Subject: Folding spray drone for contract crop work

We spray rice and orchard plots for small farms and need a battery quadcopter that one operator can take from plot to plot in a van. We expect to take 500 a year.

It must carry 20 kg of liquid in a 20 L tank and spray it out in 5 minutes or less, over a strip at least 5 m wide. No more than half a litre may stay behind. With a full load it should hover for 8 minutes and still have a fifth of its charge left. Our field chargers are for 14-cell lithium packs, 51.8 V. Full take-off weight must stay under 60 kg.

Our launch mats are 2.4 m square, and the spread rotors must stay inside them. Folded, with its propellers on, it must fit a van bay 1.1 m wide, 0.9 m long and 0.8 m high. One person must fold it without tools, and change the tank and the battery without tools in a minute.

Design for manoeuvres at twice full weight: 260 N upward at any rotor and 400 N downward on the tank. It will land on soft, uneven ground. Spray drift, dust and pesticide get everywhere, and crews rinse the aircraft every evening. It must hold its height over the crop, warn of obstacles ahead, and give the pilot a forward view at dusk.

The builder is a small drone maker who assembles by hand with ordinary tools. Moulds must be simple, and he cannot run unscrewing cores.

Please send us a proposal with your reasoning, and tell us plainly what still has to be tested.

**Design reasoning**

**What 20 litres asks of the rotors**

I start from weight. With 20 kg of liquid and a 9.5 kg battery, I set a budget of 30.5 kg for the aircraft without liquid. Adding up the groups gives more: frame, gear and equipment 13.8, arms 5.6, rotors 2.6, tank 1.6, battery 9.5, so about 33 kg. I therefore size for 53 kg. A quarter of that is 130 N for each rotor, and twice that is the 260 N in the brief.

Four 36 inch rotors sweep 2.63 m². Ideal hover power is 520^1.5 / √(2 × 1.2 × 2.63) = 4.7 kW. At an overall efficiency of 0.67 the battery gives 7 kW, or 135 A. A 14-cell, 28 Ah pack holds 1,450 Wh, and four fifths of it lasts 9.9 minutes. With 30 inch rotors the power rises by a fifth and the time falls to 8.3 minutes, which leaves nothing for wind or an old pack. Six or eight smaller rotors would survive a failed motor, but they mean more arms to fold and lock. I stay with four and accept that a lost motor means a lost aircraft. So that it can't fall on anyone, the flight controller is set to keep it inside a fence round cleared ground. The margin for the fall, from the greatest height and speed that the controller allows, is still to be worked out and proved in flight; until then this need is missed.

The motors stand 860 mm from the centre, 1,216 mm apart, which leaves 300 mm between neighbouring discs. Each direct-drive outrunner needs about 5 N m in hover against 6.6 N m rated. At double thrust the torque doubles to 10 N m, against 11.4 N m at peak. Two rotors turn each way, with mirrored blades, so that their torques cancel.

**Arms that pass each other**

Folded arms must lie along the body. With upright hinge pins, the front and rear tubes would meet at the same height on each side. I lean each pin by 18° and fold through 131°. The front arms then go back and up, the rear arms forward and down, and the tubes' axes pass about 140 mm apart. Each snaps into a rubber-lined jaw on the frame's side.

For the lock I weigh an over-centre latch against a threaded sleeve. A latch is quicker, but it pulls on one side of the joint and its adjustment wears. The sleeve slides over the fork, screws onto the fixed stub, and pulls evenly all round as it draws the moving knuckle's face onto the stub's. Drawn tight, it relieves the 6 mm pin of flight load. If the sleeve alone carried the bending, its thinnest ring would see 260 N × 484 mm = 126 N m, about 40 MPa in 6061.

The arm is a 40 × 37 mm carbon tube. At the knuckle's mouth it bears 260 × 0.361 = 94 N m, or 56 MPa. Dowels and pins through its wall set the rotor upright without a fixture and keep the pod from turning.

**Blades that fold too**

A stiff 36 inch propeller would stick out of the van bay, so each blade turns on a 10 mm stainless bush between a hub and a plate. At 4,200 rpm a 105 g blade with its mass 0.2 m out pulls 0.105 × 440² × 0.2 = 4.1 kN. Hub and plate take half each. The bush sees about 9 N m of bending, roughly 100 MPa. The M5 bolt only holds the stack together. Hub and plate are milled from 7075.

**A frame round two bays**

The liquid's weight changes in flight, so the tank goes in the middle. It sits 14 mm ahead of the rotor centre. The battery goes behind it. By itself it would put the empty aircraft's balance 9.5 × 166 / 33 = 48 mm aft, or 8 % more lift from the rear rotors; a full tank brings that back to about 25 mm. The motors can trim both.

Two extruded 6061 side members, 76 mm high, run past both bays. I make them closed tubes, because the arms twist them: 260 N at 424 mm from the member's middle is 110 N m, and 110,000 / (2 × 2,000 × 3) gives 9 MPa of shear away from the holes. The tubes also serve as dry ducts between nose and tail. Four cross members milled from plate tie them together. The three next to the bays have no opening, so spray has no way through them to the electronics.

The tank's shoulders rest on the side members, and rubber pads stand 1 mm clear of its walls. The battery drops between flared guides onto the pads of a cradle. Its socket floats on rubber bobbins, so that the guides take the side loads. A spring catch holds each until a thumb pushes it aside.

**Keeping liquid and current apart**

Four 110-03 tips at 3 bar pass 1.2 L/min each, so 20 L lasts 4.2 minutes. Each of two diaphragm pumps feeds the front and rear nozzle on its side. The nozzles hang under the rotors, whose wash spreads the spray. Inside the tank a rubber elbow draws from the sump's floor. Without it the outlet, which points up into the tank, would leave more than half a litre behind. One 9 mm bore feeds both pumps at 1.3 m/s. Tank, meter, pumps and hose joints all lie outside the covers.

Two 35 mm² leads run from the battery socket to a distribution board in the tail. The motors' joint peak is 440 A, and the socket bears 500 A for a minute. Each arm carries two supply leads, a signal lead and the spray hose past its hinge, with two loose turns in the tube for the fold. In the nose, a service board fuses the pumps and makes 12 V and 5 V. Each arm's signal lead must end there in a plug keyed to fit only its own socket; these plugs and keys aren't in the model yet. Like plugs could be swapped, and the direction check before the blades go on wouldn't show it, as each motor would still turn its own way. Radars look ahead and down, and a camera between two lamps serves the pilot.

**Standing in a field**

Two bent tube loops are tied by crossbars. On a landing at twice full weight each leg takes 260 N. At the loop's corner that acts 118 mm outboard and 176 mm fore or aft of the socket, 212 mm in all. That is 55 N m, or about 100 MPa in a 24 × 1.5 tube before the crossbars help. On uneven ground two opposite legs may take it all, which doubles this to about 200 MPa; 6061-T6 yields at some 240, and the stay's screw holes weaken the tube. The crossbars' share must be worked out, and the tube's wall thickened if that is too small. The skids stand 606 mm apart, under a balance point that I estimate at 480 mm up, so it takes a slope of some 30° to tip it sideways.

**Making 500 a year**

Two parts that recur on every arm earn a die: the pods and clamp caps are die-cast in A380, with draft and cored holes. Clips, tees and bar ends are glass-filled nylon, and the covers ASA that leaves its mould in one pull. The tank is rotationally moulded HDPE, so its neck varies. Its cap has a coarse, loose thread, chased on a lathe because there is no unscrewing core. Decks and most brackets are lasered and folded, and can change without tooling. Motors, blades, pumps, radars, battery and carbon tube are bought.

The frame is screwed together first, then the root blocks with their hinge stubs shrunk in. Tail, nose and landing gear follow as sub-assemblies, then arms, pods and motors. Covers, tank and battery come next, and the propellers last, once the motors' directions are checked and the battery is out again. For service, the covers come off with M3 and M4 screws, and a pod comes off its tube by four clamp screws and a key screw. The controller's supply leads run on through the arm, so replacing one means drawing new leads in.

**Check against the brief**

- Payload, 20 kg in 20 L: not shown yet. I estimate about 20.4 L below the filler's lip, but a tank moulded 1 % small loses 0.6 L. The first tanks are to be measured, and the mould enlarged if they hold too little.
- Take-off weight under 60 kg: met at about 53 kg, though the aircraft is some 2.5 kg over my own budget.
- Hover of 8 minutes with a fifth left: 9.9 by calculation, to be tested.
- Spraying in 5 minutes: 4.2 if each pump holds 3 bar at 2.4 L/min, to be tested. The 5 m strip is to be tested too.
- Half a litre left at most: I estimate under 0.2 L, to be tested.
- 2.4 m mat: met, 2.13 m over the discs.
- Van bay: met, about 0.98 × 0.79 × 0.72 m with the blades stowed.
- Folding without tools: met. Changing tank and battery in a minute: no tools needed, but the hose and the level lead must be unplugged first, so it is to be timed.
- 260 N at a rotor: the sums above give at most 40 MPa in 6061-T6, against about 240 at yield, and 56 MPa in the carbon tube, whose supplier must still state its strength. 400 N on the tank puts 200 N on each side member, at most 200 × 0.42 / 4 = 21 N m of bending, or under 2 MPa in a tube 76 mm deep. The whole load path, with the bonded and clamped joints and a sleeve that is only hand-tight, still needs a proof load.
- 14-cell charging: met.
- Soft, uneven ground, spray drift, dust, evening rinse and pesticide: to be tested, the landings only once the legs' sum is complete.
- Height, obstacles and view at dusk: equipment fitted, to be flown.
- 500 a year with simple moulds: met for most pieces, without any unscrewing core. The tees need three side cores each, the bar end and the neck's clamp ring one. These must be loose cores, set and drawn by hand, which slows each shot.
- Hand assembly with ordinary tools: missed in places. The root blocks must be warmed to 120 °C to take their stubs, the hinge pins, dowels, motor bearings, clinch nuts, board standoffs and catch studs need a press, and the tank's feet, lug and port fittings are welded on. The suppliers of these parts must deliver them already joined, at a price still to be asked.

Weak spot: nothing senses a sleeve left loose, so it belongs on the pilot's checklist. As its arm could fold in flight, each stub also needs a sealed switch that only a sleeve screwed home closes, and the motors must not start until all four are closed. This need is missed, and the model that follows has no such switch. Its place beside the thread, its lead's way into the root block and its switching point have to be worked out; a quarter turn moves the sleeve by only 0.75 mm.

Release must wait for these switches, for the signal leads' keyed plugs, for the fence's margin, for the legs' sum and for all the tests still open.

design.py (build123d, millimetres) builds the pieces and their assembly, and ends with product, the parts list, where each made piece names the folder of its shop programs. Its other words: bodies: what moves as one, the first standing still; joins: how the copies of a body hold; joints: a tree, each at 0 in the pose drawn; stops: copies that meet at the end of a range; cables: drawn only; order: each copy with the way it comes from, and how far; show: about six seconds of the product at work; limbs: a latch, tab or flap that bends as part of its piece; yearly: how many are made in a year; spec: the ratings, loads, sizes and flows of such a product; drives: what moves each axis; tools: tool points with their payload; balances: it walks, flies, swims or balances. Part 1 of 4:

FILE: design.py
"""Folding quadcopter that sprays crops: 20 L plug-in tank, 14S plug-in battery, four 36 inch rotors."""
import functools
import math

from build123d import *


# Centre frame. Its pieces are measured from the middle of its underside; the nose points to -y.
FRAME_Z, FRAME_X, FRAME_Y, FRAME_H = 456, 200, 265, 76
SIDE_W, WEB, SIDE_WALL, WAIST_H, SILL_T, LEDGE_T = 32, 5, 3, 34, 5, 4  # a closed tube
BOLT_ROWS, KEY_HOLE, PLUG_SQUEEZE, WEB_PORT_Y, BAY_PORT_Y = (14, 62), 10, 0.6, 198, -172
HOSE_CLIP_AT, HOSE_CLIP_REACH = (181, 85), 10
CROSS_Y, CROSS_T, CROSS_RIM, CROSS_FLOOR = (-222, -139, 111, 221), 10, 7, 1.5
CROSS_POCKETS = ((-143, -102), (-98, -42), (-38, 38), (42, 98), (102, 143))
CROSS_PORT_X, CROSS_SLOT, CROSS_SLOT_Z = 80, (56, 36), 30
CROSS_TOP_X, CROSS_LOW_X, CROSS_TAP = 90, (-158, -80, 80, 158), 9
CLEAR = {3: 3.4, 4: 4.5, 5: 5.5, 6: 6.6}  # clearance holes
DRAFT = 1

# Root blocks; R is a distance from the centre along an arm
ROOT_R, ROOT_HALF, ROOT_BORE, ROOT_DEPTH, CABLE_BORE, HEEL_CHAMFER = 337, 37.5, 42, 31, 25, 4
ROOT_BOLT_Y, ROOT_SET_R, ROOT_SET_SEAT, ROOT_PEEP_R = (170, 252), 325, 29.5, 287
ROOT_POCKET, ROOT_POCKET_Y = (17, 36, 58), 196
HOSE_AT, HOSE_HOLE, LEAD_HOLE, LEAD_HOLE_Z = (210, 207), 7.5, 5, 25
DOWEL_D, DOWEL_PRESS, ROOT_DOWEL_L, ROOT_DOWEL_R, ROOT_SHRINK = 4, 0.02, 10, 16.75, 0.05
ROOT_MARKS = {3.3: ((254, 212), (211, 254), (208, 182)), 2.5: ((225, 193), (225, 231))}
POST_AT, POST_D, POST_H, POST_STUD, POST_TAP, POST_MARK_Z = (225, 212), 31, 19, 9, 14, 9

# Folding hinges. Their pieces have z along the arm from the pin's station, x toward the fold and y along the pin.
ARM_Z, ARM_ANGLES, HINGE_R = FRAME_Z + FRAME_H / 2, (-45, -135, 45, 135), 385
HINGE_TILT, FOLD, PIN_X, PIN_D, PIN_L, PIN_PLAY, PIN_PRESS = 18, 131, 12, 6, 35, 0.05, 0.02
LOCK_D, LOCK_END, LOCK_RELIEF_D, LOCK_RELIEF = 50.4, -7, 48, (-24.5, -20)
LOCK_PITCH, LOCK_DEPTH, LOCK_TIP, LOCK_ANGLE, LOCK_PLAY, LOCK_START, LOCK_DRAWN = 3, 0.9, 1.3, 30, 0.2, -22, 0.05  # a stub trapezoidal thread
PILOT_D, FACE_Z, FLANGE_Z = 48.4, 27, 32
STUB_SHOULDER, STUB_NECK_D, COLLAR_Z, STUB_MARK_Z = ROOT_R - HINGE_R, 45, -33, -41
STUB_END, SPIGOT_D = STUB_SHOULDER - ROOT_DEPTH + 0.5, ROOT_BORE + ROOT_SHRINK
FORK_W, FORK_FLOOR, FORK_END, FORK_RELIEF, FORK_ROUND = 22.2, -13, -31, 2, 6.5
TONGUE_W, TONGUE_BACK, EYE_R, WAY_W, WAY_X = 22, -12, 8, 15, (-10, -4)
SOCKET_D, SOCKET_FLOOR, SOCKET_END, GLUE_GAP = 43.5, 52, 114, 0.3
SOCKET_PIN_Z, SOCKET_PIN_L, TUBE_HOLE = 70, 6, 4.1
ORING_Z, ORING_BORE, ORING_CORD, ORING_GROOVE, ORING_SEAT = 39, 40, 2, 2.8, 40.4
SLEEVE_D, SLEEVE_ENDS, SLEEVE_BORE, SLEEVE_LIP = 55, (-21, 51), 48.6, 43.7
SLEEVE_RELIEF, SLEEVE_RELIEF_D, SLEEVE_START = (-9, -4.5), 50.8, LOCK_START - LOCK_PITCH / 2 + LOCK_DRAWN
SLEEVE_STEP_D, SLEEVE_STEP, FLUTES, FLUTE_DEPTH = 50, 6, 40, 0.6
SLEEVE_TRAVEL = SOCKET_END - SLEEVE_ENDS[1]
STOP_D, STOP_L, TUBE_D, TUBE_BORE = 48, 6, 40, 37

# Arm clips, from the middle of the side member's outer face
JAW_R, JAW_OUT, JAW_MOUTH, JAW_GAP, CLIP_T = 25, 36, 12, 49, 20
CLIP_FOOT, CLIP_BOLT_Y, CLIP_RIM, CLIP_WEB, CLIP_RIB = (4, 52), 19, 3, 2.6, 1.8
CLIP_RIBS = [((2, 0), (30, 0)), ((2, 14), (83, 55)), ((15, 29.5), (80, 78)), *(((27 + 9 * k, 14 + 3.6 * k), (9 + 10.4 * k, 37 + 10 * k)) for k in range(6))]
JAW_RIBS = (100, 120, 140, 240, 260, 280)
LINER_T, LINER_LIP, LINER_CREST, LINER_END, LINER_PLAY = 8, 37.5, 10.5, 13, 0.1

# Motor pods, from where the arm's axis meets the motor's
MOTOR_R, POD_R, POD_TOP, POD_LOW, POD_WALL = 860, 52, 19, -18, 2.5
CLAMP_END, CLAMP_R, TUBE_END, CLAMP_GAP, CLAMP_FLANGE = -113, 23.5, -55, 1, 3.5
CAP_RIBS, CAP_SLOT, KEY_X, KEY_SEAT, POD_DOWEL_L = (-104, -90, -76), (-64, 6, 14), -83, 26, 8  # the slot: its middle, length and width
HOSE_SLOT_X, HOSE_SLOT, HOSE_BUSH = -139, (23, 10), 1.5
LUG_X, LUG_Y, LUG_D, LUG_LOW, LUG_HIGH = (-104, -64), 27, 9, 10, 10
LUG_WEB, LUG_CORE = 22, 5.2  # the width of a lug's web at the barrel, and the cap's cored holes
MOTOR_BOLT, MOTOR_BOLT_SINK, MOTOR_PILOT_R, POD_PORT_D, POD_BUSH_WALL = 28, 2, 48.7, 18, 4.8
NOZZLE_X, NOZZLE_SEAT, NOZZLE_STUD, NOZZLE_TAP = -43, -28, 5.5, 8.5
NOZZLE_PORT, NOZZLE_TIP = (-20, -6), -24
ESC_SIZE, ESC_BOLT_X, ESC_TAP, POD_DRAIN = (62, 44, 16), 22, 7, (38, 3)
PHASE_R, PHASE_BLOCK = (17, 22.5, 28), (17, 8, 8)  # where the phase leads lie, and the blocks at their ends
BELL_LOW, BELL_TOP, SHAFT_D, BEARING_Z, BEARING_SIZE, BEARING_PRESS = 21, 52, 12, (19, 39), (28, 8), 0.02

# Propellers
HUB_Z, HUB_H, HUB_T, HUB_PLATE_T, HUB_W, HUB_PAD_D, HUB_BOLT = 55, 10, 5, 6, 24, 34, 8.5
HUB_SLOT, PIVOT_X, WASHER_D, WASHER_T, ROOT_T = (27, 18, 9, 2.5), 46, 20, 1, 10  # a slot: its middle, length, width and corner
BUSH_D, BUSH_BORE, BUSH_SINK, BUSH_PLAY, BLADE_BORE, WASHER_NIP = 10, 5.2, 2, 0.02, 10.1, 0.05
PIVOT_HOLE, PIVOT_HEAD, PIVOT_BOLT_L = 5.2, 11.2, 30
WASHER_ROOM = WASHER_T - WASHER_NIP
BLADE_Z = HUB_Z + HUB_H + WASHER_ROOM + ROOT_T / 2
HUB_PLATE_Z = BLADE_Z + ROOT_T / 2 + WASHER_ROOM
# Blade sections: distance from the pivot, leading edge, trailing edge, pitch angle, thickness
BLADE = [(7, 9, -9, 0, 8.5), (35, 12, -19, 9, 8.5), (63, 16, -38, 17, 8), (91, 20, -46, 20, 7.5), (193, 24, -36, 14, 5.5), (295, 20, -25.5, 10.5, 4),
         (397, 12, -15, 8, 2.5), (404, 10, -14, 8, 2.2), (411, 3, -13, 8, 1.6)]
BLADE_CONE = 0.6
BLADE_SWING, PARKED = (-129, 145), 18  # until the root meets the hub; how far a stowed rotor is turned from its arm
SPINS = (1, -1, -1, 1)

# Landing gear, from the floor
LEG_D, BAR_D, RAIL_D, TUBE_WALL, LEG_BEND = 24, 20, 18, 1.5, 70
LEG_X, LEG_Y, KNEE_Z, SKID_X, SKID_Y = 185, 166, 372, 303, 342
BAR_Z, STAY_Z, RAIL_X = 130, 416, 64
SHOE_SIZE, SHOE_H, SHOE_FLOOR, SHOE_BOLT, SHOE_CROSS = (30, 52, 5), 26, 3, (7, 20), 16
SHOE_ROUND, SHOE_PLAY = (4, 10), 0.2
BAND_T, BAND_W, BAND_LUG_W, BAND_REACH, BAND_GRIP, BAR_TONGUE = 0.8, 12, 22, 27, 0.3, 4
BAR_END_FLOOR, BAR_END_MOUTH, BAR_EYE_R = 16, 34, 9
TEE_WALL, TEE_L, TEE_DEPTH, TEE_PLAY, PILOT = 2.5, 24, 18, 0.3, 2.3
RADAR_PLATE, RADAR_SIZE, RADAR_LUGS, RADAR_PLATE_Y = (148, 112), (76, 90, 24), (43, 40), 47

# Decks and covers
SHEET_T, SHEET_R, BRACKET_T, BRACKET_R = 1.5, 2, 2, 2.5
DECK_WAIST_X, DECK_WAIST_Y, CHIN_Y, CHIN_H = 169.5, 195, (-272, -370), 25
COVER_WALL, COVER_X, COVER_STEP_Y, COVER_LIFT, GASKET_T, GASKET_W = 2.5, 205, 267.25, 1.4, 2, 6
CORNER_TAPE, NOTCH_LEAN = 4, 0.7
NOSE_BACK, NOSE_SHOULDER, NOSE_FRONT, NOSE_CHEEK, NOSE_KNEE, NOSE_SLOPE = -130, -280, -394, 156, -278, 30
RIDGE_H, RIDGE_X, RIDGE_LEAN, CROWN_H, CROWN_R = 192, 57, 20, 156, 500
COVER_BOLT_X, NOSE_BOSS, NOSE_BOSS_TOP = 191, (132, -379), 76
PILLARS = {"Tray": 65, "Nose": 35, "Tail": 45, "Compass": 40}  # lengths of the hexagon standoffs
WINDOW_W, WINDOW_TOP, WINDOW_R, WINDOW_FRONT, WINDOW_DEPTH, WINDOW_BOLT = 105, 112, 18, -398, 24, (36, -382)
WINDOW_GAP, WINDOW_TAPE_Z = 1.2, 14  # room for the tape round the window, and where it begins from the window's back
TAIL_FRONT, TAIL_BACK, TAIL_H, TAIL_CORNER, TAIL_BOLT_Y = 215, 392, 130, 65, 227
SCOOP_BACK, SCOOP_HALF, SCOOP_FLARE, SCOOP_ROUND, SCOOP_DEPTH, SCOOP_LEAN = 277, 50, 40, 15, 20, 20
TAIL_KNEE, TAIL_SLOPE, TAIL_BLEND, TAIL_MARK = 315, 14, 120, (228, 89)
TAIL_LIP_W, TAIL_LIP_H, TAIL_LIP_BOLT = 260, 22, (110, 13)

# Tank, from the frame's underside at the middle of its bay. A row: height, x from and to, half depth, corner.
TANK_Y, TANK_WALL = -14, 3
TANK_TOP, TANK_TOP_R = [(90, -199, 199, 100, 26), (116, -199, 199, 100, 26), (150, -170, 196, 46, 14)], 14
TANK_LOW, TANK_LOW_R = [(-75, -145, 145, 90, 10), (92, -145, 145, 90, 10)], 20
TANK_SUMP, TANK_SUMP_R = [(-142, -70, 70, 56, 8), (-78, -100, 100, 82, 16)], 16
HANDLE_W, HANDLE = 44, [(-158, 140), (-108, 207), (20, 207), (110, 145), (128, 169), (28, 236), (-122, 236), (-183, 146)]
NECK_BLEND, HANDLE_BLEND, SHOULDER_BLEND, SUMP_BLEND, NECK_SKIRT = 8, 10, 2, 8, (21.5, 136)
NECK_AT, NECK_TILT, NECK_D, NECK_H, NECK_MOUTH, NECK_PITCH, NECK_THREAD = (180, 0, 220), 32, 140, 30.5, 114, 6, 14
NECK_ROOT_D, THREAD_H, THREAD_TIP, THREAD_PLAY, THREAD_START, THREAD_TURNS, THREAD_RELIEF = 134, 3, 0.8, 0.8, -11, 1.25, (-4.8, 0.6)
NECK_RIM, NECK_DISH, NECK_DISH_DEPTH = 4, 30, 5  # a faced land for the seal, and a funnel that seats the strainer
CAP_WALL, CAP_D, SEAL_T, SEAL_SEAT, CAP_DISC_D, GRIP, VENT_X, VENT_D = 3, 145.5, 3, 2.3, 92, (17, 137, 21), -28, 6
GRIP_NOTCH, RELIEF_D, SEAL_D, SEAL_BORE = (48, 3), 141.8, 135.8, 123
RING_D, RING_TOP, RING_H, RING_WALL, RING_DRAFT, RING_SLIT, RING_BOLT = 153, -16, 14.5, 2, 0.16, 5, (-81.5, -23)
RING_EYE_ANGLE, RING_SLOT, RING_SLOT_AT = 150, (15, 5), (-20, -22)
FOOT_AT, FOOT_SIZE, FOOT_WALL = (130, 60), (26, 46, 68), 2.5
PORT_SPOTS, PORT_HOLE, PORT_BOSS, PORT_THREAD, PORT_SEAL = ((8, 16), (-28, 32)), 22, (30, 4, 12), 16, 1.6  # across and up; flange, its height, length
OUTLET_END, DIP_D, DIP_BORE, DIP_GRIP, DIP_BEND, DIP_DROP = -24, 16, 11, 10, 14, 30
TANK_PAD, TANK_PAD_X, TANK_PAD_RAMP = (60, 56, 9), 80, (14, 7)  # 1 clear of each wall
TANK_LUG_AT, TANK_LUG = (152, 101), (16, 20, 21)

# Battery bay
BATTERY_Y, BATTERY_SIZE, BATTERY_TOP, BATTERY_SEAM = 166, (270, 90, 236), 161, 138
BATTERY_TAPER, BATTERY_LUG, BATTERY_PAD, BATTERY_PAD_X = (22, 20), (7, 20, 18), (30, 70, 3), 111  # the taper's height and angle
GUIDE_PLAY, GUIDE_H, GUIDE_LIP, GUIDE_FOOT, GUIDE_BOLT = 0.5, 58, 22, 25, (152, 28)
FLARE_Z, FLARE, LIP_FLARE, EAR_Y, EAR_BOLT = 62, 30, (9, 15), (18, 41), (180, 29.5)  # a lip's flare: length and angle
CRADLE_RIB, CRADLE_DRAIN = (230, 14), (150, 36)
CATCH_T, CATCH_W, CATCH_BOLT_Y, CATCH_REACH, CATCH_WINDOW, CATCH_TAB = 0.8, 30, 5, 72, (23, 23), (6, 18, 30)  # the tab: straight, flared, angle
BATTERY_CATCH_Z, CATCH_PLAY, CATCH_SWING = 20, 0.5, 6
SOCKET_Y, SOCKET_SIZE, SOCKET_BOLT_X, POLE_X, POLE_Z, POLE_BLADE, BOBBIN = 197, (64, 26, 34), 24, 16, 18, (4, 16, 22), (12, 10)

# Pumps and camera
PUMP_AT, PUMP_D, PUMP_TOP, PUMP_HEAD, PUMP_PORT_Z, PUMP_PORT_X = (80, -280), 52, -14, (-78, -122, -150), -115, 40
PUMP_WALL_Y, PUMP_WALL_X, PUMP_WALL_LOW, PUMP_WING, PUMP_BOLT_X, PUMP_BOLT_Z = -250, 130, -107, 24, 29, (-36, -90)
PUMP_WALL_T, PUMP_WALL_R, ELBOW_L, ADAPTOR_L = 3, 3.5, 6, 6
METER_SIZE, METER_Z, METER_BOLT_Z, METER_OUTLET_X = (40, 28, 50), -40, (-22, -34), 8
TWIN_PITCH = 12
SUCTION_D, SUCTION_BORE, SUCTION_PORT = 12, 9, 13.6  # the 12 x 9 hose that feeds both pumps, and the outside of its ports
PUMP_TIE, PUMP_MARKS = (28, 8), ((118, -64), (118, -79), (118, -94))
CAMERA_PIVOT, CAMERA_LUG_W, CAMERA_BAR, CAMERA_BAR_AT, CAMERA_LAMP_X = (-328, -42), 26, (114, 26, 36), (-17, -26), 39
CAMERA_BOLT_Y = (-11, 11)

# Electronics
VOLTS = 51.8
TRAY_X, TRAY_FRONT, TRAY_RIM, TRAY_SLOT_X, COMPASS_BOLT, UNIT_X = 110, -232, 19, 41, (30, 31), 80
BOARD_T, BOARD_ROUND, BOARD_POST, DAMPER = 2, 3, 10, (46, 56, 4)
POWER_BOARD, POWER_BOARD_Y, QS8_SIZE, QS8_PITCH, QS8_HOLE, XT30_PITCH = (180, 70), 291, (30, 14, 42), 16, 8.4, 5
POWER_PLUGS, POWER_FEED, POWER_TERMINAL_Y = ((66, 15), (-66, 15), (66, -15), (-66, -15)), (0, -24), 21
TERMINAL_SIZE, TERMINAL_PINS, TERMINAL_PITCH, TERMINAL_HOLE = (22, 22, 26), 5, 4, 2
SERVICE_BOARD = (240, 62)
SOCKETS = {"feed": (109, -6), "left pump": (94, -22), "right pump": (-94, -22), "front left": (90, 4), "front right": (-90, 4), "rear left": (90, 22), "rear right": (-90, 22),
           "forward radar": (18, -24), "meter": (1, -24), "camera": (-16, -24), "height radar": (-111, -9), "level": (-111, 9), "battery": (-74, 22),
           "controller": (TRAY_SLOT_X, 8), "receiver": (TRAY_SLOT_X + 3, -22), "radio": (-TRAY_SLOT_X - 3, -22), "compass": (-TRAY_SLOT_X, 10)}
DECK_PORTS = ((PUMP_AT[0], PUMP_AT[1] - 4), (-PUMP_AT[0], PUMP_AT[1] - 4), (0, -292), (-132, -205))
GROMMET_HOLE, DATA_PORT, MAIN_PORT_Y, MAIN_PORT_D = 12, (-46, 244), 244, 16
WHIP_AT, WHIP_SIZE = (104, 320), (12, 120)

UP, DOWN = (Align.CENTER, Align.CENTER, Align.MIN), (Align.CENTER, Align.CENTER, Align.MAX)
SIDES = (1, -1)


def sin(degrees):
    return math.sin(math.radians(degrees))


def cos(degrees):
    return math.cos(math.radians(degrees))


def tan(degrees):
    return math.tan(math.radians(degrees))


def corners(x, y):
    return [(i * x, j * y) for i in SIDES for j in SIDES]


def both_sides(points):
    """Half an outline and its mirror image in x."""
    return [*points, *((-x, y) for x, y in reversed(points))]


def facing(point, normal):
    """The place of a screw or a hole at point, with its head toward normal."""
    return Plane(point, z_dir=normal).location


def leg_point(z):
    """The axis of the rear left leg at a height between knee and skid."""
    part = (KNEE_Z - z) / (KNEE_Z - LEG_D / 2)
    return Vector(LEG_X + part * (SKID_X - LEG_X), LEG_Y + part * (SKID_Y - LEG_Y), z)


# Sizes that follow from those above
WEB_X, INNER_X, MID_H = FRAME_X - WEB, FRAME_X - SIDE_W, FRAME_H / 2
BAY_Y, TRAY_TOP = (CROSS_Y[0] + CROSS_Y[1]) / 2, FRAME_H + SHEET_T
ARMS = [Pos(Z=ARM_Z) * Rot(Z=a) for a in ARM_ANGLES]  # front left, front right, rear left, rear right
HINGES = [arm * Plane((HINGE_R, 0, 0), x_dir=(0, cos(roll), sin(roll)), z_dir=(1, 0, 0)).location
          for arm, roll in zip(ARMS, (HINGE_TILT, 180 - HINGE_TILT, 180 + HINGE_TILT, -HINGE_TILT))]
FOLDED_ARM = Plane(HINGES[0] * Pos(PIN_X) * Rot(Y=FOLD) * Pos(-PIN_X))
JAW = FOLDED_ARM.origin - FOLDED_ARM.z_dir * (FOLDED_ARM.origin.Y / FOLDED_ARM.z_dir.Y)  # where a folded arm passes the frame's middle
JAW_AT = (JAW.X - FRAME_X, JAW.Z - ARM_Z)
LEG_WAY = (leg_point(0) - leg_point(KNEE_Z)).normalized()
BAR_Y = leg_point(BAR_Z).Y
BAR_PIVOT_X = leg_point(BAR_Z).X - BAND_REACH / math.sqrt(1 - LEG_WAY.X**2)
BAR_HALF = BAR_PIVOT_X - BAR_END_FLOOR
RAIL_HALF, STAY_HALF = BAR_Y - BAR_D / 2 - TEE_WALL, LEG_Y - LEG_D / 2 - TEE_WALL
CHIN_SLOPE = math.degrees(math.atan2(CHIN_H, CHIN_Y[0] - CHIN_Y[1]))
CHIN = Plane((0, CHIN_Y[0], 0), x_dir=(1, 0, 0), z_dir=(0, sin(CHIN_SLOPE), cos(CHIN_SLOPE)))  # the top of the deck's slope
CAMERA_SEAT = CHIN.location * Pos(0, -50, -SHEET_T)
NECK = Plane(NECK_AT, x_dir=(cos(NECK_TILT), 0, -sin(NECK_TILT)), z_dir=(sin(NECK_TILT), 0, cos(NECK_TILT)))
SHELF_Z = TANK_LOW[0][0] - TANK_LOW_R
SUMP_LEAN = math.degrees(math.atan2(TANK_SUMP[1][3] - TANK_SUMP[0][3], TANK_SUMP[1][0] - TANK_SUMP[0][0]))
POWER_HOLES, SERVICE_HOLES = corners(83, 28) + corners(38, 28), corners(114, 25) + corners(30, 25)
GUIDE_X, BATTERY_LOW = BATTERY_SIZE[0] / 2 + GUIDE_PLAY, BATTERY_TOP - BATTERY_SIZE[2]
CRADLE_Z = BATTERY_LOW - BATTERY_PAD[2]
SOCKET_Z, TANK_CATCH_Z = CRADLE_Z + BOBBIN[1], TANK_LUG_AT[1] + TANK_LUG[1] / 2 + 2 * CATCH_PLAY - CATCH_REACH
TANK_CATCH_X = [TANK_LUG_AT[0] + i * CATCH_BOLT_Y for i in SIDES]
NOSE_RIM_Z, TAIL_RIM_Z = TRAY_TOP + COVER_LIFT, FRAME_H + COVER_LIFT
TUBE_START, BUSH_L = HINGE_R + SOCKET_FLOOR - MOTOR_R, ROOT_T + 2 * (WASHER_ROOM + BUSH_SINK)
TAIL_LIP = Plane((0, TAIL_BACK - COVER_WALL, 0), x_dir=(-1, 0, 0), z_dir=(0, cos(DRAFT), sin(DRAFT)))  # inside the tail cover's back
NOSE_SEATS = [(i * x, CROSS_Y[1], z) for x, z in ((CROSS_TOP_X, TRAY_TOP + PILLARS["Tray"]), (COVER_BOLT_X, TRAY_TOP + PILLARS["Nose"])) for i in SIDES]
TAIL_SEATS = [(i * COVER_BOLT_X, TAIL_BOLT_Y, FRAME_H + PILLARS["Tail"]) for i in SIDES]


def half_section(points):
    """A turned outline of (radius, z) points, to be revolved about z."""
    with BuildSketch(Plane.XZ) as section:
        Polygon(*points, align=None)
    return section.sketch


def bent_strip(points, radius, thickness, plane):
    """The edge view of bent sheet that lies to the left of a line through points; radius is inside each bend."""
    line = [Vector(p) for p in points]
    ways = [(b - a).normalized() for a, b in zip(line, line[1:])]
    normals = [Vector(-w.Y, w.X) for w in ways]
    far = [p + (a + b) * (thickness / (1 + a.dot(b))) for p, a, b in zip(line, [normals[0], *normals], [*normals, normals[-1]])]
    with BuildSketch(plane) as strip:
        Polygon(*line, *reversed(far), align=None)
        for near, other, a, b in zip(line[1:], far[1:], ways, ways[1:]):
            inner, outer = (other, near) if a.cross(b).Z > 0 else (near, other)
            fillet(strip.vertices().sort_by_distance(inner)[0], radius)
            fillet(strip.vertices().sort_by_distance(outer)[0], radius + thickness)
    return strip.sketch


def peg(d, height, draft=DRAFT):
    """A drafted boss or core pin that stands on z = 0 and narrows upward."""
    return Solid.make_cone(d / 2, d / 2 - height * tan(draft), height)


# ---------------------------------------------------------------- Centre frame

SIDE_SECTION = [(INNER_X, 0), (FRAME_X, 0), (FRAME_X, FRAME_H), (INNER_X, FRAME_H)]
SIDE_DUCT = [(INNER_X + SIDE_WALL, SILL_T), (WEB_X, SILL_T), (WEB_X, MID_H - WAIST_H / 2), (FRAME_X - SIDE_WALL, MID_H - WAIST_H / 2), (FRAME_X - SIDE_WALL, MID_H + WAIST_H / 2),
             (WEB_X, MID_H + WAIST_H / 2), (WEB_X, FRAME_H - LEDGE_T), (INNER_X + SIDE_WALL, FRAME_H - LEDGE_T)]
FRAME_BOLTS = [(y, z) for y in CROSS_Y for z in BOLT_ROWS]
ROOT_BOLTS = [(i * y, z) for y in ROOT_BOLT_Y for i in SIDES for z in BOLT_ROWS]
CLIP_BOLTS = [(i * CLIP_BOLT_Y, z) for i in SIDES for z in BOLT_ROWS]
# Holes of the left side member: place and diameter. Each screw passes through a key hole in the wall across from its own.
WEB_HOLES = [*((y, z, KEY_HOLE) for y, z in FRAME_BOLTS), *((y, z, CLEAR[5]) for y, z in ROOT_BOLTS), *((i * WEB_PORT_Y, MID_H, CABLE_BORE) for i in SIDES)]
WALL_HOLES = [*((y, z, CLEAR[5]) for y, z in FRAME_BOLTS), *((y, z, KEY_HOLE) for y, z in ROOT_BOLTS), (BAY_PORT_Y, MID_H, CABLE_BORE)]
SILL_HOLES = [*((LEG_X + x, i * LEG_Y + y) for i in SIDES for x, y in corners(*SHOE_BOLT)), *((HOSE_CLIP_AT[0], i * HOSE_CLIP_AT[1]) for i in SIDES)]
LEDGE_HOLES = [(COVER_BOLT_X, CROSS_Y[1], 3), (COVER_BOLT_X, TAIL_BOLT_Y, 3), *((EAR_BOLT[0], BATTERY_Y + i * EAR_BOLT[1], 4) for i in SIDES)]


def make_left_side_member():
    """A closed tube: it takes the frame's twist, and is the dry duct for the leads, open only under the two covers."""
    with BuildPart() as part:
        with BuildSketch(Plane.XZ):
            Polygon(*SIDE_SECTION, align=None)
            Polygon(*SIDE_DUCT, align=None, mode=Mode.SUBTRACT)
        extrude(amount=FRAME_Y, both=True)
        for y, z, d in (*WEB_HOLES, *((y, z, 4) for y, z in CLIP_BOLTS)):
            with Locations(facing((FRAME_X, y, z), (1, 0, 0))):
                Hole(d / 2, WEB)
        for y, z, d in WALL_HOLES:
            with Locations(facing((INNER_X, y, z), (-1, 0, 0))):
                Hole(d / 2, SIDE_WALL)
        with Locations(*[(x, y, SILL_T) for x, y in SILL_HOLES]):
            Hole(2, SILL_T)
        for x, y, d in LEDGE_HOLES:
            with Locations((x, y, FRAME_H)):
                Hole(d / 2, LEDGE_T)
    return part.part


def make_right_side_member():
    with BuildPart() as part:
        add(make_left_side_member())
        mirror(about=Plane.YZ, mode=Mode.REPLACE)
    return part.part


def cross_member_outline():
    with BuildSketch() as outline:
        with Locations((0, MID_H)):
            Rectangle(2 * INNER_X, FRAME_H)
    return outline.sketch


def cross_member_pockets():
    with BuildSketch() as pockets:
        for x0, x1 in CROSS_POCKETS:
            with Locations(((x0 + x1) / 2, MID_H)):
                RectangleRounded(x1 - x0, FRAME_H - 2 * CROSS_RIM, 10)
    return pockets.sketch


def front_member_ports():
    with BuildSketch() as ports:
        with Locations(*[(i * CROSS_PORT_X, MID_H) for i in SIDES]):
            Circle(CABLE_BORE / 2)
        with Locations((0, CROSS_SLOT_Z)):
            RectangleRounded(*CROSS_SLOT, 10)
    return ports.sketch


def make_cross_member():
    """A pocketed bulkhead with no way through it, drawn lying on its flat face."""
    with BuildPart() as part:
        extrude(cross_member_outline(), amount=CROSS_T)
        extrude(Pos(Z=CROSS_FLOOR) * cross_member_pockets(), amount=CROSS_T, mode=Mode.SUBTRACT)
        with Locations(*[facing((i * INNER_X, z, CROSS_T / 2), (i, 0, 0)) for i in SIDES for z in BOLT_ROWS]):
            Hole(2.5, 14)
        with Locations(*[facing((x, 0, CROSS_T / 2), (0, -1, 0)) for x in CROSS_LOW_X]):
            Hole(2, CROSS_TAP)
        with Locations(*[facing((i * CROSS_TOP_X, FRAME_H, CROSS_T / 2), (0, 1, 0)) for i in SIDES]):
            Hole(1.5, CROSS_TAP)
        with Locations(*[(-x, TANK_CATCH_Z, CROSS_T) for x in TANK_CATCH_X]):
            Hole(1.5, CROSS_RIM)
    return part.part


def make_front_member():
    """It stands inside the nose, and lets the leads through."""
    with BuildPart() as part:
        add(make_cross_member())
        extrude(front_member_ports(), amount=CROSS_T, mode=Mode.SUBTRACT)
    return part.part


def on_arm(r, across=0):
    """A point of the rear left root block, from where the arm's axis leaves the side member."""
    return (r + across) * cos(45) - FRAME_X, (r - across) * sin(45) - FRAME_X


ROOT_NOSE, ROOT_HEEL = on_arm(ROOT_R, ROOT_HALF), on_arm(ROOT_R, -ROOT_HALF)
ROOT_SECTION = [(0, ROOT_NOSE[1] - ROOT_NOSE[0]), ROOT_NOSE, on_arm(ROOT_R, HEEL_CHAMFER - ROOT_HALF), (ROOT_HEEL[0] - HEEL_CHAMFER, ROOT_HEEL[1]), (0, ROOT_HEEL[1])]
ROOT_OUT, ROOT_SIDE = (cos(45), sin(45), 0), (cos(45), -sin(45), 0)


def make_root_block():
    """The stub is shrunk into its socket over a dowel. The hose comes in from below, the antenna's lead from above."""
    rows = [z - MID_H for z in BOLT_ROWS]
    with BuildPart() as part:
        with BuildSketch():
            Polygon(*ROOT_SECTION, align=None)
        extrude(amount=MID_H, both=True)
        with Locations(facing((*on_arm(ROOT_R), 0), ROOT_OUT)):
            Hole(ROOT_BORE / 2, ROOT_DEPTH)
            Hole(CABLE_BORE / 2, 70)
            with Locations((0, 0, -0.5)):
                Cone(ROOT_BORE / 2, ROOT_BORE / 2 + 0.5, 0.5, align=UP, mode=Mode.SUBTRACT)
        with BuildSketch(Plane.YZ):
            with Locations((ROOT_POCKET_Y - FRAME_X, 0)):
                RectangleRounded(*ROOT_POCKET[1:], 7)
        extrude(amount=ROOT_POCKET[0], mode=Mode.SUBTRACT)
        with Locations(*[facing((0, y - FRAME_X, z), (-1, 0, 0)) for y in ROOT_BOLT_Y for z in rows]):
            Hole(2.5, 14)
        with Locations(facing((*on_arm(ROOT_R - ROOT_DEPTH, ROOT_DOWEL_R), 0), ROOT_OUT)):
            Hole((DOWEL_D - DOWEL_PRESS) / 2, ROOT_DOWEL_L / 2 + 1)
        with Locations(facing((*on_arm(ROOT_SET_R, ROOT_HALF), 0), ROOT_SIDE)):
            CounterBoreHole(CLEAR[6] / 2, 5.5, ROOT_HALF - ROOT_SET_SEAT, 20)
        with Locations(facing((*on_arm(ROOT_PEEP_R, ROOT_HALF), 0), ROOT_SIDE)):
            Hole(4, 10)
        with Locations((POST_AT[0] - FRAME_X, POST_AT[1] - FRAME_X, MID_H)):
            Hole(5, POST_TAP)
        with Locations(facing((0, POST_AT[1] - FRAME_X, LEAD_HOLE_Z), (-1, 0, 0))):
            Hole(LEAD_HOLE / 2, POST_AT[0] - FRAME_X)
        with Locations(facing((HOSE_AT[0] - FRAME_X, HOSE_AT[1] - FRAME_X, -MID_H), (0, 0, -1))):
            Hole(HOSE_HOLE / 2, 14)
        for d, marks in ROOT_MARKS.items():
            with Locations(*[(x - FRAME_X, y - FRAME_X, MID_H) for x, y in marks]):
                Hole(d / 2, 5)
    return part.part


def make_mirrored_root_block():
    with BuildPart() as part:
        add(make_root_block())
        mirror(about=Plane.XY, mode=Mode.REPLACE)
    return part.part


def make_antenna_post():
    """M10 x 1 into the root block, M8 x 1 for the antenna, and a bore for its lead."""
    r = POST_D / 2
    with BuildPart() as part:
        revolve(half_section([(3.5, -POST_STUD), (4.4, -POST_STUD), (5, 0.6 - POST_STUD), (5, -2), (4.2, -2), (4.2, 0), (r, 0), (r, POST_H - 1), (r - 1, POST_H),
                              (4, POST_H), (4, POST_H - 10), (3.5, POST_H - 10)]), Axis.Z)
        with Locations(facing((0, -r, POST_MARK_Z), (0, -1, 0))):
            Hole(2, 5)  # for a pin spanner
    return part.part


def jaw_mouth(width):
    """The way in for a folded tube, square to the hinge's pin."""
    with BuildSketch() as mouth:
        with Locations(Pos(JAW_AT) * Rot(Z=JAW_MOUTH)):
            Rectangle(60, width, align=(Align.MIN, Align.CENTER))
    return mouth.sketch


def arm_clip_outline():
    x, z = JAW_AT
    with BuildSketch() as outline:
        Polygon((0, 0), (27, 0), (27, 14), (x - 26, z - 36), (x + 16, z - 32), (x + 18, z - 20), (x + 8, z + 28), (x + 6, z + JAW_OUT + 1), (x - 24, z + JAW_OUT - 2), (8, MID_H - 2), (0, MID_H - 2), align=None)
        with Locations(JAW_AT):
            Circle(JAW_R, mode=Mode.SUBTRACT)
        add(jaw_mouth(JAW_GAP), mode=Mode.SUBTRACT)
        mirror(about=Plane.XZ)
    return outline.sketch


def arm_clip_cells():
    """The pockets between the lattice of ribs."""
    with BuildSketch() as cells:
        add(arm_clip_outline())
        offset(amount=-CLIP_RIM, kind=Kind.INTERSECTION)
        with Locations((0, 0)):
            Rectangle(400, 400, align=(Align.CENTER, Align.MAX), mode=Mode.SUBTRACT)
        Rectangle(2 * CLIP_FOOT[0], 200, mode=Mode.SUBTRACT)
        for start, end in CLIP_RIBS:
            SlotCenterPoint((Vector(start) + Vector(end)) / 2, end, CLIP_RIB, mode=Mode.SUBTRACT)
        with Locations(*[Pos(JAW_AT) * Rot(Z=a) for a in JAW_RIBS]):
            Rectangle(50, CLIP_RIB, align=(Align.MIN, Align.CENTER), mode=Mode.SUBTRACT)
    return cells.faces().filter_by(lambda cell: cell.area > 10)


def arm_clip_blank():
    """Two jaws on one spine, drawn with z along the drone: the upper takes the front arm, the lower the rear arm."""
    with BuildPart() as part:
        extrude(arm_clip_outline(), amount=CLIP_T / 2, dir=(0, 0, 1), taper=DRAFT)
        with BuildSketch():
            Rectangle(CLIP_FOOT[0], FRAME_H - 2, align=(Align.MIN, Align.CENTER))
        extrude(amount=CLIP_FOOT[1] / 2, taper=0.5)
        for cell in arm_clip_cells():
            pocket = extrude(Pos(Z=CLIP_T / 2) * cell, amount=(CLIP_T - CLIP_WEB) / 2, dir=(0, 0, -1), taper=DRAFT, mode=Mode.PRIVATE)
            add([pocket, pocket.mirror(Plane.XZ)], mode=Mode.SUBTRACT)
        mirror(about=Plane.XY)
    return part.part


def make_arm_clip():
    with BuildPart() as part:
        add(arm_clip_blank())
        with Locations(*[facing((CLIP_FOOT[0], z - MID_H, i * CLIP_BOLT_Y), (1, 0, 0)) for z in BOLT_ROWS for i in SIDES]):
            Hole(CLEAR[4] / 2, CLIP_FOOT[0] + 1)
    return part.part


def make_clip_liner():
    """The tube snaps past its lips into a seat that is cut along the tube's slant, both ways, so that it serves either side."""
    slant = Vector(FOLDED_ARM.z_dir.X, FOLDED_ARM.z_dir.Z, FOLDED_ARM.z_dir.Y).rotate(Axis.Z, -JAW_MOUTH)
    lip = [(0, LINER_LIP / 2), (LINER_CREST, LINER_LIP / 2), (LINER_END, LINER_LIP / 2 + 2), (LINER_END, JAW_R + 1), (JAW_R + 1, JAW_R + 1)]
    with BuildPart() as part:
        with BuildSketch(Plane.XY.offset(-LINER_T / 2)):
            Circle(JAW_R)
            Rectangle(JAW_R, JAW_GAP, align=(Align.MIN, Align.CENTER))
            Polygon(*((x, -y) for x, y in lip), *reversed(lip), align=None, mode=Mode.SUBTRACT)
        extrude(amount=LINER_T)
        with Locations(*[facing((0, 0, 0), (slant.X, slant.Y, i * slant.Z)) for i in SIDES]):
            Cylinder(TUBE_D / 2 + LINER_PLAY, 4 * LINER_T, mode=Mode.SUBTRACT)
    return part.part


# ---------------------------------------------------------------- Folding arms

def lock_groove(floor, mouth, start, turns):
    """The groove of the lock's thread, turn by turn, from the radius of its floor to that of its mouth."""
    tip, wide = LOCK_TIP / 2, LOCK_TIP / 2 + abs(mouth - floor) * tan(LOCK_ANGLE / 2)
    with BuildPart() as turn:
        with BuildLine():
            Helix(LOCK_PITCH, LOCK_PITCH, floor)
        sweep(half_section([(mouth, -wide), (floor, -tip), (floor, tip), (mouth, wide)]), is_frenet=True)
    return [Pos(Z=start + k * LOCK_PITCH) * turn.part for k in range(turns)]


def make_hinge_stub():
    """The fixed half: a spigot for the root block, the sleeve's thread and its pilot, and a fork."""
    spigot, bore, collar, relief, (z0, z1) = SPIGOT_D / 2, CABLE_BORE / 2, LOCK_D / 2, LOCK_RELIEF_D / 2, LOCK_RELIEF
    with BuildPart() as part:
        revolve(half_section([(bore, STUB_END), (spigot - 0.8, STUB_END), (spigot, STUB_END + 0.8), (spigot, STUB_SHOULDER), (STUB_NECK_D / 2, STUB_SHOULDER),
                              (STUB_NECK_D / 2, COLLAR_Z - 2), (collar, COLLAR_Z), (collar, z0), (relief, z0), (relief, z1), (collar, z1), (collar, LOCK_END), (PILOT_D / 2, LOCK_END + 1),
                              (PILOT_D / 2, FACE_Z - 1), (PILOT_D / 2 - 0.6, FACE_Z), (bore, FACE_Z)]), Axis.Z)
        for turn in lock_groove(collar - LOCK_DEPTH, collar + 0.3, LOCK_START, 6):
            add(turn, mode=Mode.SUBTRACT)
        with BuildSketch(Plane.YZ.offset(FORK_FLOOR)):
            with Locations((0, FORK_END + 40)):
                RectangleRounded(FORK_W, 80, FORK_ROUND)
        extrude(amount=LOCK_D, mode=Mode.SUBTRACT)
        with Locations((PIN_X, 0, FACE_Z - FORK_RELIEF)):
            Box(20, LOCK_D, 10, align=(Align.MIN, Align.CENTER, Align.MIN), mode=Mode.SUBTRACT)  # lets the knuckle's face swing past
        with Locations(facing((PIN_X, 0, 0), (0, 1, 0))):
            Hole((PIN_D - PIN_PRESS) / 2)  # 0.012 to 0.032 tight on an m6 pin
        for i in SIDES:  # a screw's and a dowel's hole for each way of leaning
            with Locations(Rot(Z=i * HINGE_TILT) * facing((spigot, 0, ROOT_SET_R - HINGE_R), (1, 0, 0))):
                Hole(3, 11)
            with Locations(Rot(Z=i * HINGE_TILT) * facing((ROOT_DOWEL_R, 0, STUB_END), (0, 0, -1))):
                Hole(TUBE_HOLE / 2, ROOT_DOWEL_L / 2 + 1)
            with Locations(facing((0, i * STUB_NECK_D / 2, STUB_MARK_Z), (0, i, 0))):
                Hole(1.5, 3)
    return part.part

def tongue_outline():
    """Seen along the pin: round about the eye, and cut back where the leads pass."""
    with BuildSketch() as outline:
        with BuildLine():
            eye = CenterArc((PIN_X, 0), EYE_R, 0, -150)
            Polyline(eye @ 1, (TONGUE_BACK, 24), (TONGUE_BACK, FACE_Z), (PIN_X + EYE_R, FACE_Z), eye @ 0)
        make_face()
    return outline.sketch


def make_knuckle():
    """The moving half: a tongue, a cone that the sleeve draws on, a groove for the O-ring that keeps the sleeve from creeping, and a socket for the tube."""
    flange, socket, bore, groove = PILOT_D / 2, SOCKET_D / 2, (TUBE_D + GLUE_GAP) / 2, ORING_GROOVE / 2
    with BuildPart() as part:
        revolve(half_section([(0, FACE_Z), (flange, FACE_Z), (flange, FLANGE_Z), (socket, FLANGE_Z + flange - socket), (socket, ORING_Z - groove), (ORING_SEAT / 2, ORING_Z - groove),
                              (ORING_SEAT / 2, ORING_Z + groove), (socket, ORING_Z + groove), (socket, SOCKET_END - 0.4), (socket - 0.4, SOCKET_END),
                              (bore + 0.4, SOCKET_END), (bore, SOCKET_END - 0.4), (bore, SOCKET_FLOOR), (0, SOCKET_FLOOR)]), Axis.Z)
        extrude(Plane.XZ * tongue_outline(), amount=TONGUE_W / 2, both=True)
        with BuildSketch(Plane.XY.offset(-EYE_R)):
            with Locations((sum(WAY_X) / 2, 0)):
                SlotCenterToCenter(WAY_X[1] - WAY_X[0], WAY_W)
        extrude(amount=SOCKET_FLOOR + EYE_R, mode=Mode.SUBTRACT)
        with Locations(facing((PIN_X, 0, 0), (0, 1, 0))):
            Hole((PIN_D + PIN_PLAY) / 2)
        with Locations(*[Rot(Z=i * HINGE_TILT) * facing((0, socket, SOCKET_PIN_Z), (0, 1, 0)) for i in SIDES]):
            Hole(TUBE_HOLE / 2, 4)  # one takes the pin that clocks the tube; the glue goes in at the other
    return part.part


SLEEVE_SECTION = [((SLEEVE_D / 2 - deep) * cos((k + at) * 360 / FLUTES), (SLEEVE_D / 2 - deep) * sin((k + at) * 360 / FLUTES))
                  for k in range(FLUTES) for at, deep in ((0, 0), (0.45, 0), (0.725, FLUTE_DEPTH))]


def make_lock_sleeve():
    """It slides over the fork and screws onto the stub; its cone then draws the knuckle's face onto the stub's, and the pin is idle."""
    z0, z1 = SLEEVE_ENDS
    with BuildPart() as part:
        with BuildSketch(Plane.XY.offset(z0)):
            Polygon(*SLEEVE_SECTION, align=None)
        extrude(amount=z1 - z0)
        bore, lip, relief, (t0, t1), cone = SLEEVE_BORE / 2, SLEEVE_LIP / 2, SLEEVE_RELIEF_D / 2, SLEEVE_RELIEF, FLANGE_Z + PILOT_D / 2
        floor = (LOCK_D + LOCK_PLAY) / 2
        crest = floor - LOCK_DEPTH
        revolve(half_section([(0, z0), (crest + 1.1, z0), (crest, z0 + 1.1), (crest, t0), (relief, t0), (relief, t1), (bore, t1),
                              (bore, cone - bore), (lip, cone - lip), (lip, z1), (0, z1)]), Axis.Z, mode=Mode.SUBTRACT)
        for turn in lock_groove(floor, crest - 0.1, SLEEVE_START, 6):
            add(turn, mode=Mode.SUBTRACT)
        revolve(half_section([(SLEEVE_STEP_D / 2 - 0.5, z1), (SLEEVE_STEP_D / 2, z1 - 0.5), (SLEEVE_STEP_D / 2, z1 - SLEEVE_STEP + 2),
                              (SLEEVE_D / 2 + 1, z1 - SLEEVE_STEP - 1), (SLEEVE_D / 2 + 1, z1)]), Axis.Z, mode=Mode.SUBTRACT)
    return part.part


def make_stop_ring():
    bore = (TUBE_D + GLUE_GAP) / 2
    with BuildPart() as part:
        revolve(half_section([(bore, 0), (STOP_D / 2, 0), (STOP_D / 2, STOP_L - 1), (STOP_D / 2 - 1, STOP_L), (bore + 0.4, STOP_L), (bore, STOP_L - 0.4)]), Axis.Z)
    return part.part


LUGS = [(x, i * LUG_Y) for x in LUG_X for i in SIDES]
FLOOR_HOLES = [*((i * ESC_BOLT_X, CLEAR[3]) for i in SIDES), POD_DRAIN]  # place and diameter
CAST_DRAFT = 2


def tube_wall(inner, outer):
    """A length of the arm's tube along x, from the pod."""
    with BuildPart() as wall:
        with BuildSketch(Plane.YZ.offset(TUBE_START)):
            Circle(outer / 2)
            Circle(inner / 2, mode=Mode.SUBTRACT)
        extrude(amount=TUBE_END - TUBE_START)
    return wall.part


def hose_slot(grow):
    with BuildPart() as slot:
        with BuildSketch():
            with Locations((HOSE_SLOT_X, 0)):
                SlotOverall(HOSE_SLOT[0] + 2 * grow, HOSE_SLOT[1] + 2 * grow)
        extrude(amount=-TUBE_D)
    return slot.part


def make_arm_tube():
    """Two holes in line clock the pod to the knuckle; the hose leaves by the slot."""
    with BuildPart() as part:
        add(tube_wall(TUBE_BORE, TUBE_D))
        with Locations((KEY_X, 0), (TUBE_START + SOCKET_PIN_Z - SOCKET_FLOOR, 0)):
            Hole(TUBE_HOLE / 2)
        add(hose_slot(0), mode=Mode.SUBTRACT)
    return part.part


def make_tube_grommet():
    with BuildPart() as part:
        add(tube_wall(TUBE_BORE - 2 * HOSE_BUSH, TUBE_D + 2 * HOSE_BUSH))
        add(hose_slot(HOSE_BUSH), mode=Mode.INTERSECT)
        add([tube_wall(TUBE_BORE, TUBE_D) - hose_slot(0), hose_slot(-HOSE_BUSH)], mode=Mode.SUBTRACT)
    return part.part


def clamp_half(lug_height, ribs):
    """Half a clamp above z = 0, without its bore: a barrel, a flange, four lugs that webs tie into the barrel, and a boss for what keys the tube."""
    with BuildPart() as half:
        with BuildSketch():
            bands = [p for x in ribs for p in ((x - 3.5, CLAMP_R), (x - 2, CLAMP_R + 1), (x + 2, CLAMP_R + 1), (x + 3.5, CLAMP_R))]
            Polygon((CLAMP_END, 0), (CLAMP_END, CLAMP_R), *bands, (-40, CLAMP_R), (-40, 0), align=None)
        revolve(axis=Axis.X, revolution_arc=180)
        with BuildSketch():
            Polygon((CLAMP_END, -25), (LUG_X[0], -LUG_Y), (LUG_X[1], -LUG_Y), (-36, -35), (-36, 35), (LUG_X[1], LUG_Y), (LUG_X[0], LUG_Y), (CLAMP_END, 25), align=None)
        extrude(amount=CLAMP_FLANGE, taper=CAST_DRAFT)
        with Locations(*LUGS):
            add(peg(LUG_D + 0.5, lug_height, CAST_DRAFT))
        with BuildSketch():
            with Locations(*[(x, 0) for x in LUG_X]):
                Polygon(*both_sides([(LUG_WEB / 2, TUBE_D / 2), (LUG_D / 2, LUG_Y)]), align=None)
            mirror(about=Plane.XZ)
        extrude(amount=lug_height, dir=(0, 0, 1), taper=CAST_DRAFT)
        with Locations((KEY_X, 0)):
            add(peg(LUG_D + 2, KEY_SEAT, CAST_DRAFT))
        split(bisect_by=Plane((CLAMP_END, 0, 0), z_dir=(cos(DRAFT), 0, -sin(DRAFT))))
    return half.part


def pod_trough():
    """The seat of the tube and its stop, up to the cup's wall."""
    with BuildPart() as trough:
        with BuildSketch():
            Polygon((CLAMP_END - 5, 0), (CLAMP_END - 5, TUBE_D / 2), (TUBE_END, TUBE_D / 2), (TUBE_END + 0.5, TUBE_BORE / 2), (-40, TUBE_BORE / 2), (-40, 0), align=None)
        revolve(axis=Axis.X)
        with Locations((0, 0, -30)):
            add(peg(2 * (POD_R + 30 * tan(CAST_DRAFT)), 60, CAST_DRAFT), mode=Mode.SUBTRACT)
    return trough.part


def pod_room():
    """The inside of the cup, less the pillars that carry the motor."""
    top, floor = POD_R - POD_WALL - POD_TOP * tan(CAST_DRAFT), POD_LOW + POD_WALL
    with BuildPart() as room:
        revolve(half_section([(0, floor), (top - 5, floor), (top - 0.8, floor + 4.2), (top, POD_TOP), (0, POD_TOP)]), Axis.Z)
        with Locations(*[(x, y, floor) for x, y in corners(MOTOR_BOLT, MOTOR_BOLT)]):
            add(peg(11.5, POD_TOP - floor, 1.5), mode=Mode.SUBTRACT)
    return room.part


@functools.cache
def pod_casting():
    """A cup for the controller under the motor, and the lower half of the tube's clamp. It parts at z = 0."""
    with BuildPart() as part:
        add(clamp_half(LUG_LOW, ()).mirror(Plane.XY))
        with Locations((0, 0, -30)):
            add(peg(2 * (POD_R - 4), 31, CAST_DRAFT), mode=Mode.SUBTRACT)
        with Locations(Pos(NOZZLE_X, 0, -14) * Rot(X=180)):
            add(peg(16, -14 - NOZZLE_SEAT, CAST_DRAFT))
        revolve(half_section([(0, POD_LOW), (POD_R - 5.5, POD_LOW), (POD_R - 0.5, POD_LOW + 5), (POD_R, 0), (POD_R - POD_TOP * tan(CAST_DRAFT), POD_TOP), (0, POD_TOP)]), Axis.Z)
        add([pod_room(), pod_trough()], mode=Mode.SUBTRACT)
        with Locations(*corners(MOTOR_BOLT, MOTOR_BOLT)):  # cored from both ends, and drilled
            add([Pos(Z=POD_LOW) * peg(3.9, 14, 1.5), Pos(Z=POD_LOW) * peg(8.4, MOTOR_BOLT_SINK, CAST_DRAFT), Pos(Z=POD_TOP) * Rot(X=180) * peg(3.9, 14, 1.5)], mode=Mode.SUBTRACT)
        with Locations(*[(x, y, -LUG_LOW) for x, y in LUGS]):
            add(peg(2.8, LUG_LOW - 2, 1.5), mode=Mode.SUBTRACT)
        with Locations((NOZZLE_X, 0, NOZZLE_SEAT)):
            add(peg(6.4, NOZZLE_TAP, CAST_DRAFT), mode=Mode.SUBTRACT)
    return part.part


def make_motor_pod():
    with BuildPart() as part:
        add(pod_casting())
        with Locations(*corners(MOTOR_BOLT, MOTOR_BOLT)):
            Hole(CLEAR[4] / 2)
        with Locations(*LUGS):
            Hole(2)
        with Locations(facing((NOZZLE_X, 0, NOZZLE_SEAT), (0, 0, -1))):
            Hole(4, NOZZLE_TAP)  # M8 x 1, blind
        with Locations(facing((KEY_X, 0, -KEY_SEAT), (0, 0, -1))):
            Hole((DOWEL_D - DOWEL_PRESS) / 2, POD_DOWEL_L)
        with Locations(facing((-POD_R, 0, 0), (-1, 0, 0))):
            Hole(POD_PORT_D / 2, 8)
        for x, d in FLOOR_HOLES:
            with Locations((x, 0, POD_LOW)):
                Hole(d / 2, POD_WALL + 1)
    return part.part


def cap_casting():
    """The upper half of the tube's clamp; the gap under it lets the screws squeeze the tube."""
    with BuildPart() as part:
        add(clamp_half(LUG_HIGH, CAP_RIBS))
        Cylinder(TUBE_D / 2, 300, rotation=(0, 90, 0), mode=Mode.SUBTRACT)
        Cone(POD_R + 0.6, POD_R + 1.6, 26, align=UP, mode=Mode.SUBTRACT)
        split(bisect_by=Plane.XY.offset(CLAMP_GAP))
        with Locations(*[Pos(x, y, LUG_HIGH) * Rot(X=180) for x, y in LUGS]):
            add(peg(LUG_CORE, LUG_HIGH, 3), mode=Mode.SUBTRACT)
        with BuildSketch(Plane.XY.offset(CLAMP_R - 1.5)):
            with Locations((CAP_SLOT[0], 0)):
                RectangleRounded(*CAP_SLOT[1:], 2)
        extrude(amount=2, taper=-5, mode=Mode.SUBTRACT)
    return part.part


def make_clamp_cap():
    with BuildPart() as part:
        add(cap_casting())
        with Locations((KEY_X, 0, KEY_SEAT)):
            Hole(2, POD_DOWEL_L)
    return part.part


def hub_outline():
    with BuildSketch() as outline:
        SlotCenterToCenter(2 * PIVOT_X, HUB_W)
        with Locations(*corners(HUB_BOLT, HUB_BOLT)):
            Circle(7.5)
        offset(amount=4.5)
        offset(amount=-4.5)
    return outline.sketch


def hub_slots():
    with BuildSketch() as slots:
        with Locations(*[(i * HUB_SLOT[0], 0) for i in SIDES]):
            RectangleRounded(*HUB_SLOT[1:])
    return slots.sketch


PIVOT_SPOTS = [(i * PIVOT_X, 0) for i in SIDES]


def make_propeller_hub():
    """Each blade's bush is spigoted into it from above; the lock nut lies under its web."""
    with BuildPart() as part:
        Cylinder(HUB_PAD_D / 2, HUB_H, align=UP)
        extrude(hub_outline(), amount=HUB_H, mode=Mode.INTERSECT)
        extrude(Pos(Z=HUB_H - HUB_T) * hub_outline(), amount=HUB_T)
        extrude(hub_slots(), amount=HUB_H, mode=Mode.SUBTRACT)
        Hole(SHAFT_D / 2)
        with Locations(*corners(HUB_BOLT, HUB_BOLT)):
            Hole(CLEAR[4] / 2)
        with Locations(*[(x, y, HUB_H) for x, y in PIVOT_SPOTS]):
            CounterBoreHole(PIVOT_HOLE / 2, BUSH_D / 2, BUSH_SINK)
    return part.part


def make_hub_plate():
    """Spigoted on both bushes and bolted tight on them, it takes half of each blade's pull."""
    with BuildPart() as part:
        extrude(hub_outline(), amount=HUB_PLATE_T)
        extrude(hub_slots(), amount=HUB_PLATE_T, mode=Mode.SUBTRACT)
        Hole(5)
        with Locations(*corners(HUB_BOLT, HUB_BOLT)):
            Hole(2.5)  # the key reaches the hub's screws through these
        with Locations(*[(x, y, HUB_PLATE_T) for x, y in PIVOT_SPOTS]):
            CounterSinkHole(PIVOT_HOLE / 2, PIVOT_HEAD / 2, counter_sink_angle=90)
        with Locations(*PIVOT_SPOTS):
            Hole(BUSH_D / 2, BUSH_SINK)
    return part.part


def make_pivot_bush():
    """The blade turns on it, in double shear. At 4,200 rpm a blade pulls 4.1 kN, which bends it with 10 N m: 105 MPa."""
    r, bore = (BUSH_D - BUSH_PLAY) / 2, BUSH_BORE / 2
    with BuildPart() as part:
        revolve(half_section([(bore, 0), (r - 0.3, 0), (r, 0.3), (r, BUSH_L - 0.3), (r - 0.3, BUSH_L), (bore, BUSH_L)]), Axis.Z)
    return part.part


# ---------------------------------------------------------------- Landing gear

LOOP_PATH = [(LEG_X, -LEG_Y, FRAME_Z - SHOE_FLOOR), (LEG_X, -LEG_Y, KNEE_Z), (SKID_X, -SKID_Y, LEG_D / 2),
             (SKID_X, SKID_Y, LEG_D / 2), (LEG_X, LEG_Y, KNEE_Z), (LEG_X, LEG_Y, FRAME_Z - SHOE_FLOOR)]


def make_skid_loop():
    with BuildPart() as part:
        with BuildLine():
            FilletPolyline(*LOOP_PATH, radius=LEG_BEND)
        with BuildSketch(Plane(LOOP_PATH[0])):
            Circle(LEG_D / 2)
            Circle(LEG_D / 2 - TUBE_WALL, mode=Mode.SUBTRACT)
        sweep()
        for i in SIDES:
            with Locations(facing((LEG_X, i * LEG_Y, FRAME_Z - SHOE_CROSS), (1, 0, 0))):
                Hole(CLEAR[4] / 2, LEG_D)
            with Locations(facing((LEG_X + LEG_D / 2, i * LEG_Y, STAY_Z), (1, 0, 0))):
                Hole(PILOT / 2, 4)
    return part.part


def make_leg_socket():
    """Drawn with its flange down, as it is milled."""
    with BuildPart() as part:
        with BuildSketch():
            RectangleRounded(*SHOE_SIZE[:2], SHOE_ROUND[0])
        extrude(amount=SHOE_SIZE[2])
        with BuildSketch():
            RectangleRounded(SHOE_SIZE[0], SHOE_SIZE[0], SHOE_ROUND[1])
        extrude(amount=SHOE_H)
        with Locations((0, 0, SHOE_H)):
            CounterSinkHole((LEG_D + SHOE_PLAY) / 2, (LEG_D + SHOE_PLAY) / 2 + 0.5, SHOE_H - SHOE_FLOOR, 90)
        with Locations(*corners(*SHOE_BOLT)):
            Hole(CLEAR[4] / 2)
        with Locations(facing((0, 0, SHOE_CROSS), (1, 0, 0))):
            Hole(CLEAR[4] / 2)
    return part.part


def bar(d, half, pilots):
    """A tube along x, with pilot holes in its upper wall."""
    with BuildPart() as part:
        with BuildSketch(Plane.YZ):
            Circle(d / 2)
            Circle(d / 2 - TUBE_WALL, mode=Mode.SUBTRACT)
        extrude(amount=half, both=True)
        with Locations(*[(i * x, 0, d / 2) for x in pilots for i in SIDES]):
            Hole(PILOT / 2, 4)
    return part.part


BAR_PILOTS, RAIL_PILOTS, STAY_PILOTS = (RAIL_X,), (RAIL_HALF - TEE_DEPTH / 2, RADAR_PLATE_Y), (STAY_HALF - TEE_DEPTH / 2, HOSE_CLIP_AT[1])


def make_crossbar():
    return bar(BAR_D, BAR_HALF, BAR_PILOTS)


def make_rail():
    return bar(RAIL_D, RAIL_HALF, RAIL_PILOTS)


def make_side_stay():
    return bar(RAIL_D, STAY_HALF, STAY_PILOTS)


def tee_screws(d):
    """The seats of a tee's two screws: one into the tube that passes through, one into the tube that ends in it."""
    return [(0, 0, d / 2 + TEE_WALL + 0.5), (d / 2 + TEE_WALL + TEE_DEPTH / 2, 0, RAIL_D / 2 + TEE_WALL + 0.5)]


def tee_bores(d):
    """The rooms of the tube that passes through, and of the one that ends on a shoulder."""
    floor = d / 2 + TEE_WALL
    with BuildPart() as socket:
        revolve(Rot(Y=90) * half_section([(0, 0), (RAIL_D / 2 - 1.5, 0), (RAIL_D / 2 - 1.5, floor), ((RAIL_D + TEE_PLAY) / 2, floor), ((RAIL_D + TEE_PLAY) / 2, floor + TEE_DEPTH), (0, floor + TEE_DEPTH)]), Axis.X)
    return Solid.make_cylinder((d + TEE_PLAY) / 2, TEE_L, Plane.XZ.offset(-TEE_L / 2)), socket.part
